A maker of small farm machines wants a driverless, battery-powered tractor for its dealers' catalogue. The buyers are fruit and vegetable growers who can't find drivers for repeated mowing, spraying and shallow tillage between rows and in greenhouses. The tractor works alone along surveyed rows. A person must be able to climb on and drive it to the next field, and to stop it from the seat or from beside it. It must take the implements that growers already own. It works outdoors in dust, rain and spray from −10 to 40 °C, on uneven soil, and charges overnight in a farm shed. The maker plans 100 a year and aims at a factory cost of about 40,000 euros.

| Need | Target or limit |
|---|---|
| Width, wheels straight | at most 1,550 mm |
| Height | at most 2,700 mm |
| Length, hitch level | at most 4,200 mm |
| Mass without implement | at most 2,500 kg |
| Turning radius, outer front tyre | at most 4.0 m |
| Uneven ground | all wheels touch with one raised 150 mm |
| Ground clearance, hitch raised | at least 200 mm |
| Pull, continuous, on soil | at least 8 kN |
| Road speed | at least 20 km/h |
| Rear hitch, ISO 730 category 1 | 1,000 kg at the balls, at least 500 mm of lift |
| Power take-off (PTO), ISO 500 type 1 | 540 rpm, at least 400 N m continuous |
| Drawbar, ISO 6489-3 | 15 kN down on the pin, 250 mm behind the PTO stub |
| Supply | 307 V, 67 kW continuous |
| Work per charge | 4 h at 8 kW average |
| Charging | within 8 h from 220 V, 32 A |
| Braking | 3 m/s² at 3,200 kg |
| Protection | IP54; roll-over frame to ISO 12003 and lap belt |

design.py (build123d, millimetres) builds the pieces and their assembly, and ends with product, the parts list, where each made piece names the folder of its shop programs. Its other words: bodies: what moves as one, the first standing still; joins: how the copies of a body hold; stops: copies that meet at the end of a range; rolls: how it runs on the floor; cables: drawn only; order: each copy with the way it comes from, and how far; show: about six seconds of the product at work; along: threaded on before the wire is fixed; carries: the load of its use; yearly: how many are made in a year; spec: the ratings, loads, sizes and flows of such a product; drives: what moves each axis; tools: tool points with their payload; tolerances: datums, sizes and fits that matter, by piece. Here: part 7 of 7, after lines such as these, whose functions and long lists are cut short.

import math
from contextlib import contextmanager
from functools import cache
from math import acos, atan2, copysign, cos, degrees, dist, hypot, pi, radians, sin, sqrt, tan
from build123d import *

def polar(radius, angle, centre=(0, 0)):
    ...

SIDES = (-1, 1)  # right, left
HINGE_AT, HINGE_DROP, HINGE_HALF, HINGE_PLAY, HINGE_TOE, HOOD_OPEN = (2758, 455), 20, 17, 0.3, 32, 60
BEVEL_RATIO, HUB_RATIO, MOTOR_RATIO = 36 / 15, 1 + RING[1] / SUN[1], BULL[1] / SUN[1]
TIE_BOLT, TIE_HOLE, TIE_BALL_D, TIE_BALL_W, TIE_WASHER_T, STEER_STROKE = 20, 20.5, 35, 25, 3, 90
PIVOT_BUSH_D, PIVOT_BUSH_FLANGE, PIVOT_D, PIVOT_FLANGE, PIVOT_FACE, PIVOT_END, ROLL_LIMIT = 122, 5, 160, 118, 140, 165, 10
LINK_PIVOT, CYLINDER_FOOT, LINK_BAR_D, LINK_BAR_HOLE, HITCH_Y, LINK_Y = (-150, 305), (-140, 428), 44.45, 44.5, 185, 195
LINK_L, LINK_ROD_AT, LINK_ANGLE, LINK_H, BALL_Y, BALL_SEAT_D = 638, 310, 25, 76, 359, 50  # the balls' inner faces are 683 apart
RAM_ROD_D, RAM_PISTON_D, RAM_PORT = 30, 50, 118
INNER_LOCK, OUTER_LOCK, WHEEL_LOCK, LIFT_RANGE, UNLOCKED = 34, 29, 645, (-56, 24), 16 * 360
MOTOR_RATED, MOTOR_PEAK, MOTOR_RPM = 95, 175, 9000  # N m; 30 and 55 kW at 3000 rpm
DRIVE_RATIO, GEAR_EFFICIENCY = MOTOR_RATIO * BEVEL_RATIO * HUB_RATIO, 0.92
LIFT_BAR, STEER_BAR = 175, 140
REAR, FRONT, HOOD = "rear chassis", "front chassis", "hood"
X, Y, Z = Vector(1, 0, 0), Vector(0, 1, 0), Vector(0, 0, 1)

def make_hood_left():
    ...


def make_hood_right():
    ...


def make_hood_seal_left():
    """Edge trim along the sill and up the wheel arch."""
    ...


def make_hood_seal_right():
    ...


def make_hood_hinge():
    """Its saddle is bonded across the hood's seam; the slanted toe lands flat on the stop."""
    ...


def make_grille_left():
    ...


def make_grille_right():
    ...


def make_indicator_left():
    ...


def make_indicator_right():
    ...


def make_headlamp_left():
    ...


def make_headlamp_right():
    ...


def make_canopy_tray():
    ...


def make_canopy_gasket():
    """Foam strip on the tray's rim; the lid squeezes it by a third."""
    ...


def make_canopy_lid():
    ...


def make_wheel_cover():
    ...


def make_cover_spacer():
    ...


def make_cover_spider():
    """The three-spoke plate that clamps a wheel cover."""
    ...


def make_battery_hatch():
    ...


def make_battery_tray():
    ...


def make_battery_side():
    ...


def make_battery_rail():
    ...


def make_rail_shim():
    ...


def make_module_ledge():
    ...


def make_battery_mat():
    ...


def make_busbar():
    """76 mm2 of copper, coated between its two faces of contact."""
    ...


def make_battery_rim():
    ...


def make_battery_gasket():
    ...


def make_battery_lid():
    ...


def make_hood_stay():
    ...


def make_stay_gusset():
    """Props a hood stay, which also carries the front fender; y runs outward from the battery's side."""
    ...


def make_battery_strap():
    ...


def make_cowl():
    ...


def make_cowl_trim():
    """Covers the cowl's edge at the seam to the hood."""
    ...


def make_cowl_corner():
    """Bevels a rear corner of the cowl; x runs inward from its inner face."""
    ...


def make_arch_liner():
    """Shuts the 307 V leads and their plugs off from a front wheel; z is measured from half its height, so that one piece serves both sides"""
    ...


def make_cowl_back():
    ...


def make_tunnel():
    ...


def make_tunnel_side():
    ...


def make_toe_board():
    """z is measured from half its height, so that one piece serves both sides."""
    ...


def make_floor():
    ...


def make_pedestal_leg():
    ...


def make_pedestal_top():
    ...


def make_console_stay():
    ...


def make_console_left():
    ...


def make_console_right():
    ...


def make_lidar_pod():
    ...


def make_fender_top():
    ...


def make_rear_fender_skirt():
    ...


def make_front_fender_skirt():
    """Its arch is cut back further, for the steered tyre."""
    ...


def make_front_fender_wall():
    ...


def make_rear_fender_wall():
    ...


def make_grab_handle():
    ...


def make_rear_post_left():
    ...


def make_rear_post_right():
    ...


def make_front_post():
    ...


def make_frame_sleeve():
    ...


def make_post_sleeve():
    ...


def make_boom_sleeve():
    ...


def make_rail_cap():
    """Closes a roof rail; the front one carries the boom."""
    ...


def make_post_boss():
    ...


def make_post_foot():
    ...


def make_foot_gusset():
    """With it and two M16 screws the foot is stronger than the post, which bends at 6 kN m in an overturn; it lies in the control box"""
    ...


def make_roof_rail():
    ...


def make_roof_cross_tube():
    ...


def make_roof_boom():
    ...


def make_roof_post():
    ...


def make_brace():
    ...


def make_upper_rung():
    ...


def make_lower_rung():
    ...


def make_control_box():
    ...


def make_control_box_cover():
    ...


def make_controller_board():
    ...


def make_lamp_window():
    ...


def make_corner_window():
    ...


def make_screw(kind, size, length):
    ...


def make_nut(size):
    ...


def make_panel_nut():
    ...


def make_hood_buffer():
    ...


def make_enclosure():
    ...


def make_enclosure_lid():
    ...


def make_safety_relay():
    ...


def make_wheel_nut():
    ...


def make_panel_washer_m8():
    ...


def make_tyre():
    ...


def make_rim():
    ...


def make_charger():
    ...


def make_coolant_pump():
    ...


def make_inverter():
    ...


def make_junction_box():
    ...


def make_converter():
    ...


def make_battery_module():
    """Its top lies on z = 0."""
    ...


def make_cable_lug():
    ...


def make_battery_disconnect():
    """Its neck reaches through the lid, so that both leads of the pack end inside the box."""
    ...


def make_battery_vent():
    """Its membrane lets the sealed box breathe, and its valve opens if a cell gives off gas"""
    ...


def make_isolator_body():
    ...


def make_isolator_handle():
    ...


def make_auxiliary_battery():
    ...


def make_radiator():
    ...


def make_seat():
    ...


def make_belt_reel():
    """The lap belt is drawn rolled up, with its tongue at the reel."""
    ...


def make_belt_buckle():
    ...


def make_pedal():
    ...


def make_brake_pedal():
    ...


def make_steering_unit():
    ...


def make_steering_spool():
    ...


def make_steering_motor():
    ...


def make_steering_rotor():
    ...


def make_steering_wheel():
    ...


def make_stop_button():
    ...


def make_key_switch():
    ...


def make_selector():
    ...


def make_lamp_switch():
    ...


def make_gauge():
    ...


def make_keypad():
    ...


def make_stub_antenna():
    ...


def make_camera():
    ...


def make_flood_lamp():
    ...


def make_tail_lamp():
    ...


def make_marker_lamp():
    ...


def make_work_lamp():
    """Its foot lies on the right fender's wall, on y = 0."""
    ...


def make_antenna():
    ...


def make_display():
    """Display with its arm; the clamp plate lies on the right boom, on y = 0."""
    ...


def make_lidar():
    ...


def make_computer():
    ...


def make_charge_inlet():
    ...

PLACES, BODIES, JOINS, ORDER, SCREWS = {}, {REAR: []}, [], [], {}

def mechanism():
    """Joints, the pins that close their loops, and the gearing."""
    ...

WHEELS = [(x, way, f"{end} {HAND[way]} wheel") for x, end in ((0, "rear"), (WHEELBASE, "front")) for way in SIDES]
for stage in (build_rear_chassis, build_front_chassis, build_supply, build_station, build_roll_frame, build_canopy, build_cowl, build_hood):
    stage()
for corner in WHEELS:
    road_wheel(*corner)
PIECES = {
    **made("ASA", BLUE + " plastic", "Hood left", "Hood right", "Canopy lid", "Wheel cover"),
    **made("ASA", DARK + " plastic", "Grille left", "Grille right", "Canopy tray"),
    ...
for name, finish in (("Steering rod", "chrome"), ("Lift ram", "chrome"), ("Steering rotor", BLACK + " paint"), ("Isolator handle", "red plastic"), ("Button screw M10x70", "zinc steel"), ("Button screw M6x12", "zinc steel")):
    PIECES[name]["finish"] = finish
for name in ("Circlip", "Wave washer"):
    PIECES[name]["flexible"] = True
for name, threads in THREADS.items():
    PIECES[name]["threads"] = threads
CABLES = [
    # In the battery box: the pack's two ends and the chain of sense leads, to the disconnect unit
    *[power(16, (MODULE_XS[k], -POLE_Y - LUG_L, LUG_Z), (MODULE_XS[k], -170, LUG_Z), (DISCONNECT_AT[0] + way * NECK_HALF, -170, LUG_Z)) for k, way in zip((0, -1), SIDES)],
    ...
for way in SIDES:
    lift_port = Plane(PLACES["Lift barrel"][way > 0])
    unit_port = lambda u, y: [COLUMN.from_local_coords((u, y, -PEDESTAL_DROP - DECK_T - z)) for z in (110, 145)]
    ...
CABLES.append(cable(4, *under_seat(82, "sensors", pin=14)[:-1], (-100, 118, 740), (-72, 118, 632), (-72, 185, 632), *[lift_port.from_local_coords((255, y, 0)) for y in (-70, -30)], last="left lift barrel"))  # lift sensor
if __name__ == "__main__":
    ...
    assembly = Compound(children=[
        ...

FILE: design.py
        PLACES["Charger"][0] * make_charger(),  # Charger-1
        PLACES["Coolant pump"][0] * make_coolant_pump(),  # Coolant pump-1
        *[place * piece for piece in [make_inverter()] for place in PLACES["Inverter"]],  # Inverter
        *[place * piece for piece in [make_screw("Cap screw", 6, 12)] for place in PLACES["Cap screw M6x12"]],  # Cap screw M6x12
        PLACES["Junction box"][0] * make_junction_box(),  # Junction box-1
        PLACES["Converter"][0] * make_converter(),  # Converter-1
        PLACES["Battery tray"][0] * make_battery_tray(),  # Battery tray-1
        *[place * piece for piece in [make_battery_rail()] for place in PLACES["Battery rail"]],  # Battery rail
        *[place * piece for piece in [make_battery_side()] for place in PLACES["Battery side"]],  # Battery side
        *[place * piece for piece in [make_hood_stay()] for place in PLACES["Hood stay"]],  # Hood stay
        *[place * piece for piece in [make_stay_gusset()] for place in PLACES["Stay gusset"]],  # Stay gusset
        *[place * piece for piece in [make_hood_buffer()] for place in PLACES["Hood buffer"]],  # Hood buffer
        *[place * piece for piece in [make_module_ledge()] for place in PLACES["Module ledge"]],  # Module ledge
        PLACES["Battery rim"][0] * make_battery_rim(),  # Battery rim-1
        PLACES["Battery mat"][0] * make_battery_mat(),  # Battery mat-1
        *[place * piece for piece in [make_battery_module()] for place in PLACES["Battery module"]],  # Battery module
        *[place * piece for piece in [make_screw("Cap screw", 8, 20)] for place in PLACES["Cap screw M8x20"]],  # Cap screw M8x20
        *[place * piece for piece in [make_busbar()] for place in PLACES["Busbar"]],  # Busbar
        *[place * piece for piece in [make_cable_lug()] for place in PLACES["Cable lug"]],  # Cable lug
        *[place * piece for piece in [make_screw("Cap screw", 8, 12)] for place in PLACES["Cap screw M8x12"]],  # Cap screw M8x12
        PLACES["Battery gasket"][0] * make_battery_gasket(),  # Battery gasket-1
        PLACES["Battery lid"][0] * make_battery_lid(),  # Battery lid-1
        PLACES["Battery disconnect"][0] * make_battery_disconnect(),  # Battery disconnect-1
        PLACES["Battery vent"][0] * make_battery_vent(),  # Battery vent-1
        *[place * piece for piece in [make_screw("Button screw", 6, 12)] for place in PLACES["Button screw M6x12"]],  # Button screw M6x12
        *[place * piece for piece in [make_rail_shim()] for place in PLACES["Rail shim"]],  # Rail shim
        PLACES["Radiator"][0] * make_radiator(),  # Radiator-1
        PLACES["Battery hatch"][0] * make_battery_hatch(),  # Battery hatch-1
        PLACES["Auxiliary battery"][0] * make_auxiliary_battery(),  # Auxiliary battery-1
        PLACES["Battery strap"][0] * make_battery_strap(),  # Battery strap-1
        *[place * piece for piece in [make_screw("Button screw", 6, 16)] for place in PLACES["Button screw M6x16"]],  # Button screw M6x16
        *[place * piece for piece in [make_nut(6)] for place in PLACES["Nut M6"]],  # Nut M6
        *[place * piece for piece in [make_screw("Button screw", 8, 20)] for place in PLACES["Button screw M8x20"]],  # Button screw M8x20
        *[place * piece for piece in [make_floor()] for place in PLACES["Floor"]],  # Floor
        PLACES["Tunnel"][0] * make_tunnel(),  # Tunnel-1
        *[place * piece for piece in [make_pedestal_leg()] for place in PLACES["Pedestal leg"]],  # Pedestal leg
        PLACES["Pedestal top"][0] * make_pedestal_top(),  # Pedestal top-1
        *[place * piece for piece in [make_tunnel_side()] for place in PLACES["Tunnel side"]],  # Tunnel side
        *[place * piece for piece in [make_console_stay()] for place in PLACES["Console stay"]],  # Console stay
        PLACES["Selector"][0] * make_selector(),  # Selector-1
        *[place * piece for piece in [make_panel_nut()] for place in PLACES["Panel nut"]],  # Panel nut
        PLACES["Steering unit"][0] * make_steering_unit(),  # Steering unit-1
        PLACES["Steering spool"][0] * make_steering_spool(),  # Steering spool-1
        PLACES["Steering motor"][0] * make_steering_motor(),  # Steering motor-1
        PLACES["Steering rotor"][0] * make_steering_rotor(),  # Steering rotor-1
        PLACES["Steering wheel"][0] * make_steering_wheel(),  # Steering wheel-1
        *[place * piece for piece in [make_screw("Button screw", 8, 30)] for place in PLACES["Button screw M8x30"]],  # Button screw M8x30
        PLACES["Console left"][0] * make_console_left(),  # Console left-1
        *[place * piece for piece in [make_gauge()] for place in PLACES["Gauge"]],  # Gauge
        PLACES["Console right"][0] * make_console_right(),  # Console right-1
        *[place * piece for piece in [make_stop_button()] for place in PLACES["Stop button"]],  # Stop button
        PLACES["Key switch"][0] * make_key_switch(),  # Key switch-1
        PLACES["Lamp switch"][0] * make_lamp_switch(),  # Lamp switch-1
        PLACES["Keypad"][0] * make_keypad(),  # Keypad-1
        *[place * piece for piece in [make_toe_board()] for place in PLACES["Toe board"]],  # Toe board
        PLACES["Pedal"][0] * make_pedal(),  # Pedal-1
        *[place * piece for piece in [make_screw("Cap screw", 6, 20)] for place in PLACES["Cap screw M6x20"]],  # Cap screw M6x20
        PLACES["Brake pedal"][0] * make_brake_pedal(),  # Brake pedal-1
        *[place * piece for piece in [make_roof_rail()] for place in PLACES["Roof rail"]],  # Roof rail
        PLACES["Rear post right"][0] * make_rear_post_right(),  # Rear post right-1
        *[place * piece for piece in [make_post_foot()] for place in PLACES["Post foot"]],  # Post foot
        *[place * piece for piece in [make_foot_gusset()] for place in PLACES["Foot gusset"]],  # Foot gusset
        *[place * piece for piece in [make_rail_cap()] for place in PLACES["Rail cap"]],  # Rail cap
        *[place * piece for piece in [make_roof_boom()] for place in PLACES["Roof boom"]],  # Roof boom
        *[place * piece for piece in [make_boom_sleeve()] for place in PLACES["Boom sleeve"]],  # Boom sleeve
        *[place * piece for piece in [make_frame_sleeve()] for place in PLACES["Frame sleeve"]],  # Frame sleeve
        *[place * piece for piece in [make_post_boss()] for place in PLACES["Post boss"]],  # Post boss
        *[place * piece for piece in [make_roof_cross_tube()] for place in PLACES["Roof cross tube"]],  # Roof cross tube
        PLACES["Rear post left"][0] * make_rear_post_left(),  # Rear post left-1
        PLACES["Upper rung"][0] * make_upper_rung(),  # Upper rung-1
        *[place * piece for piece in [make_screw("Button screw", 10, 70)] for place in PLACES["Button screw M10x70"]],  # Button screw M10x70
        *[place * piece for piece in [make_nut(10)] for place in PLACES["Nut M10"]],  # Nut M10
        PLACES["Lower rung"][0] * make_lower_rung(),  # Lower rung-1
        *[place * piece for piece in [make_brace()] for place in PLACES["Brace"]],  # Brace
        *[place * piece for piece in [make_front_post()] for place in PLACES["Front post"]],  # Front post
        *[place * piece for piece in [make_post_sleeve()] for place in PLACES["Post sleeve"]],  # Post sleeve
        *[place * piece for piece in [make_screw("Button screw", 8, 35)] for place in PLACES["Button screw M8x35"]],  # Button screw M8x35
        *[place * piece for piece in [make_screw("Button screw", 8, 40)] for place in PLACES["Button screw M8x40"]],  # Button screw M8x40
        *[place * piece for piece in [make_fender_top()] for place in PLACES["Fender top"]],  # Fender top
        *[place * piece for piece in [make_rear_fender_skirt()] for place in PLACES["Rear fender skirt"]],  # Rear fender skirt
        *[place * piece for piece in [make_rear_fender_wall()] for place in PLACES["Rear fender wall"]],  # Rear fender wall
        PLACES["Grab handle"][0] * make_grab_handle(),  # Grab handle-1
        *[place * piece for piece in [make_tail_lamp()] for place in PLACES["Tail lamp"]],  # Tail lamp
        *[place * piece for piece in [make_nut(8)] for place in PLACES["Nut M8"]],  # Nut M8
        PLACES["Work lamp"][0] * make_work_lamp(),  # Work lamp-1
        PLACES["Control box"][0] * make_control_box(),  # Control box-1
        PLACES["Enclosure"][0] * make_enclosure(),  # Enclosure-1
        PLACES["Controller board"][0] * make_controller_board(),  # Controller board-1
        PLACES["Safety relay"][0] * make_safety_relay(),  # Safety relay-1
        *[place * piece for piece in [make_screw("Button screw", 3, 6)] for place in PLACES["Button screw M3x6"]],  # Button screw M3x6
        PLACES["Enclosure lid"][0] * make_enclosure_lid(),  # Enclosure lid-1
        *[place * piece for piece in [make_screw("Button screw", 4, 12)] for place in PLACES["Button screw M4x12"]],  # Button screw M4x12
        *[place * piece for piece in [make_screw("Button screw", 6, 8)] for place in PLACES["Button screw M6x8"]],  # Button screw M6x8
        PLACES["Control box cover"][0] * make_control_box_cover(),  # Control box cover-1
        PLACES["Seat"][0] * make_seat(),  # Seat-1
        PLACES["Belt reel"][0] * make_belt_reel(),  # Belt reel-1
        PLACES["Belt buckle"][0] * make_belt_buckle(),  # Belt buckle-1
        *[place * piece for piece in [make_screw("Cap screw", 12, 30)] for place in PLACES["Cap screw M12x30"]],  # Cap screw M12x30
        *[place * piece for piece in [make_nut(12)] for place in PLACES["Nut M12"]],  # Nut M12
        PLACES["Canopy tray"][0] * make_canopy_tray(),  # Canopy tray-1
        *[place * piece for piece in [make_lamp_window()] for place in PLACES["Lamp window"]],  # Lamp window
        *[place * piece for piece in [make_camera()] for place in PLACES["Camera"]],  # Camera
        *[place * piece for piece in [make_flood_lamp()] for place in PLACES["Flood lamp"]],  # Flood lamp
        *[place * piece for piece in [make_corner_window()] for place in PLACES["Corner window"]],  # Corner window
        PLACES["Canopy gasket"][0] * make_canopy_gasket(),  # Canopy gasket-1
        PLACES["Computer"][0] * make_computer(),  # Computer-1
        *[place * piece for piece in [make_roof_post()] for place in PLACES["Roof post"]],  # Roof post
        PLACES["Canopy lid"][0] * make_canopy_lid(),  # Canopy lid-1
        PLACES["Antenna"][0] * make_antenna(),  # Antenna-1
        PLACES["Nut M16"][0] * make_nut(16),  # Nut M16-1
        PLACES["Stub antenna"][0] * make_stub_antenna(),  # Stub antenna-1
        *[place * piece for piece in [make_panel_washer_m8()] for place in PLACES["Panel washer M8"]],  # Panel washer M8
        PLACES["Display"][0] * make_display(),  # Display-1
        PLACES["Cowl"][0] * make_cowl(),  # Cowl-1
        PLACES["Cowl back"][0] * make_cowl_back(),  # Cowl back-1
        *[place * piece for piece in [make_cowl_corner()] for place in PLACES["Cowl corner"]],  # Cowl corner
        *[place * piece for piece in [make_arch_liner()] for place in PLACES["Arch liner"]],  # Arch liner
        PLACES["Cowl trim"][0] * make_cowl_trim(),  # Cowl trim-1
        PLACES["Isolator body"][0] * make_isolator_body(),  # Isolator body-1
        PLACES["Isolator handle"][0] * make_isolator_handle(),  # Isolator handle-1
        PLACES["Charge inlet"][0] * make_charge_inlet(),  # Charge inlet-1
        *[place * piece for piece in [make_front_fender_skirt()] for place in PLACES["Front fender skirt"]],  # Front fender skirt
        *[place * piece for piece in [make_front_fender_wall()] for place in PLACES["Front fender wall"]],  # Front fender wall
        *[place * piece for piece in [make_marker_lamp()] for place in PLACES["Marker lamp"]],  # Marker lamp
        *[place * piece for piece in [make_screw("Button screw", 8, 25)] for place in PLACES["Button screw M8x25"]],  # Button screw M8x25
        PLACES["Hood right"][0] * make_hood_right(),  # Hood right-1
        PLACES["Grille right"][0] * make_grille_right(),  # Grille right-1
        PLACES["Indicator right"][0] * make_indicator_right(),  # Indicator right-1
        PLACES["Headlamp right"][0] * make_headlamp_right(),  # Headlamp right-1
        PLACES["Hood seal right"][0] * make_hood_seal_right(),  # Hood seal right-1
        PLACES["Hood left"][0] * make_hood_left(),  # Hood left-1
        PLACES["Grille left"][0] * make_grille_left(),  # Grille left-1
        PLACES["Indicator left"][0] * make_indicator_left(),  # Indicator left-1
        PLACES["Headlamp left"][0] * make_headlamp_left(),  # Headlamp left-1
        PLACES["Hood seal left"][0] * make_hood_seal_left(),  # Hood seal left-1
        PLACES["Hood hinge"][0] * make_hood_hinge(),  # Hood hinge-1
        PLACES["Lidar pod"][0] * make_lidar_pod(),  # Lidar pod-1
        PLACES["Lidar"][0] * make_lidar(),  # Lidar-1
        PLACES["Cap screw M10x60"][0] * make_screw("Cap screw", 10, 60),  # Cap screw M10x60-1
        *[place * piece for piece in [make_rim()] for place in PLACES["Rim"]],  # Rim
        *[place * piece for piece in [make_tyre()] for place in PLACES["Tyre"]],  # Tyre
        *[place * piece for piece in [make_wheel_nut()] for place in PLACES["Wheel nut"]],  # Wheel nut
        *[place * piece for piece in [make_cover_spacer()] for place in PLACES["Cover spacer"]],  # Cover spacer
        *[place * piece for piece in [make_wheel_cover()] for place in PLACES["Wheel cover"]],  # Wheel cover
        *[place * piece for piece in [make_cover_spider()] for place in PLACES["Cover spider"]],  # Cover spider
    ])

BALL_AT = polar(LINK_L, 180 - LINK_ANGLE, LINK_PIVOT)
product = {
    "name": "Autonomous electric orchard tractor",
    "yearly": 100,
    "pieces": PIECES,
    "bodies": BODIES,
    # Screws in tapped holes go in with threadlocker, which also seals those that reach oil. The flanges of gear cases and axles are closed with liquid gasket. Neither is listed
    "joins": JOINS,
    # Dowel holes are reamed through both pieces as a pair, and the outer piece is then opened to its slip fit
    "tolerances": {"together": [["Trunnion", "Pivot retainer"], ["Knuckle", "Steering arm"], ["Spindle", "Ring hub"]]},
    **mechanism(),
    "stops": [{"joint": "chassis roll", "at": way * ROLL_LIMIT, "between": ["Pivot retainer-1", f"Roll stop-{number}"]} for way, number in ((1, 1), (-1, 2))]
             + [{"joint": HOOD, "at": 0, "between": ["Hood right-1", "Hood buffer-1"]}, {"joint": HOOD, "at": HOOD_OPEN, "between": ["Hood hinge-1", "Hinge stop-1"]}],
    "rolls": {"along": X, "wheels": [[wheel, f"Tyre-{number}"] for number, (_, _, wheel) in enumerate(WHEELS, 1)], "driven_by": "rear right wheel"},
    "drives": [
        # One motor drives all four wheels. Two discs on the rear hubs, 2560 N m each, are the service brake; the motor's spring brake parks. It is listed on one wheel with the torque of all four
        {"joint": "rear right wheel", "by": ["Motor stator-2", "Motor rotor-2"], "rated": round(MOTOR_RATED * DRIVE_RATIO * GEAR_EFFICIENCY), "peak": round(MOTOR_PEAK * DRIVE_RATIO * GEAR_EFFICIENCY), "speed": round(6 * MOTOR_RPM / DRIVE_RATIO), "brake": True},
        {"joint": "pto", "by": ["Motor stator-1", "Motor rotor-1"], "rated": round(MOTOR_RATED * MOTOR_RATIO * GEAR_EFFICIENCY), "peak": round(MOTOR_PEAK * MOTOR_RATIO * GEAR_EFFICIENCY), "speed": 6 * 540},
        {"joint": "steer", "by": ["Steering barrel-1", "Steering rod-1"], "rated": 15000, "peak": round(STEER_BAR * pi * (RAM_PISTON_D ** 2 - RAM_ROD_D ** 2) / 40), "speed": 50},
        # Both cylinders together, on their shortest lever of 84; the brake is their load-holding valves. One is named
        {"joint": "lift", "by": ["Lift barrel-1", "Lift ram-1"], "rated": 5400, "peak": round(2 * LIFT_BAR * pi * RAM_PISTON_D ** 2 / 40 * 0.084), "speed": 30, "brake": True},
        # The wheel meters oil to the steering cylinder, 3.6 turns from lock to lock; the two are listed as separate drives
        {"joint": "steering wheel", "by": ["Steering motor-1", "Steering rotor-1"], "rated": 10, "peak": 16, "speed": 600},
    ],
    "tools": [{"on": f"Link ball-{number}", "at": (BALL_AT[0], way * BALL_Y, BALL_AT[1]), "payload_kg": 500} for number, way in enumerate(SIDES, 1)],
    "carries": [{"on": ["Seat-1"], "newtons": 1000}, {"on": ["Link ball-1", "Link ball-2"], "newtons": 9810}],
    # Rails
    #   307 V, 230 A, 400 A for 30 s: eight LFP modules in series (41 kWh) on 76 mm2 busbars. The 250 A fuse, the service plug and both contactors sit on the box, so no lead outside it stays live; 2 x 70 mm2 to the junction box.
    #     Traction 30, power take-off 28, pump 7.5 and converter 1.5 kW take 218 A together, and 377 A at both motors' peaks.
    #   220 V, 30 A: charge inlet to the charger, 3 x 6 mm2; its output goes to the junction box on 2 x 4 mm2.
    #   Earth: from the inlet to a stud on the rack, and on to the cowl and the battery box; a strap bridges the roll pivot.
    #   13.8 V, 108 A: the converter with its fuse box, buffered by the 12 V battery through its terminal fuse and the isolator. The key, or the charging plug, closes the main relay ahead of all feeds:
    #     board 15 A, canopy with lidar and all lamps 30 A on 2 x 4 mm2, steering motor 20 A, brake actuator 25 A, fan and coolant pump 20 A.
    #   5 V, 0.2 A: the board's regulator, for pedals, joystick and position sensors.
    # Drives
    #   Traction and power take-off motors: one 250 A inverter each, fused at 125 A on 2 x 35 mm2, and 3 x 25 mm2 to the motor; each resolver returns to its inverter on a 6 mm lead. CAN and torque-off: board J11.
    #   Hydraulic pump: its own driver, 25 A from the junction box on 2 x 6 mm2. Raise and lower coils: board J6 and J7, 1.5 A, 8 mm lead.
    #   Steering motor with its encoder: its own driver, 8 A, 13 A at peak, from the fuse box on 2 x 4 mm2; board J12 gives it only CAN and enable.
    #   Service brakes: the pedal's master cylinder works both calipers through the actuator, with or without power. The actuator takes 17 A from the fuse box on 2 x 4 mm2, and CAN and enable from board J13.
    #   Parking brake: board J4, 4.8 A, 6 mm lead. Front clutch: board J9, 1.5 A, 4 mm lead.
    #   Contactors: board J3, 0.6 A. Fan and coolant pump: a relay in the fuse box on board J8. These run with J11's cores in the board's 12 mm feed. The board takes 8.8 A at most, through its 12 A fuse.
    # Inputs
    #   Pedals, joystick, seat switch and lift sensor: board J15, a 4 mm lead each. The steering sensor reaches J15 through the junction box and the board's feed. Keypad, gauges and lamp switch: CAN.
    #   Cameras, antennas, display, flood, tail and work lamps: the computer (board J10), on 4 mm leads; the lidar and the front lamps reach it through the fuse box and the canopy's feed.
    #   Four stop buttons lie in both channels of the safety relay. Its instant contacts (J5) cut the inverters' torque, the steering motor and the valves, and the actuator brakes the wheels.
    #     Its delayed contacts (J2) drop the contactors and the parking brake 3 s later, when the tractor stands. The relay itself lies between J2's fused 12 V and J1's 0 V.
    #   A reversed 12 V battery is blocked from the logic by D1, and the safety relay stays open.
    #   The TVS array D8 clamps both CAN lines between their plugs (J10 to J13) and the transceiver.
    "cables": CABLES,
    "order": ORDER,
    "show": [
        {"move": {"lift": LIFT_RANGE[0], "rear right wheel": 45}, "seconds": 1.2},
        {"move": {"rear right wheel": 225, "pto": 1440}, "seconds": 1.6, "steady": True},
        {"move": {"lift": LIFT_RANGE[1], "rear right wheel": 270}, "seconds": 1.2},
        {"move": {"steer": -STEER_STROKE, "steering wheel": WHEEL_LOCK, "rear right wheel": 315}, "seconds": 1},
        {"move": {"steer": STEER_STROKE, "steering wheel": -WHEEL_LOCK, "rear right wheel": 360}, "seconds": 1.2},
        {"move": {"steer": 0, "steering wheel": 0, "lift": 0}, "seconds": 0.8},
    ],
    "spec": {"grams": 2200000, "volts": 307, "watts": 67000, "ip": 54},
}
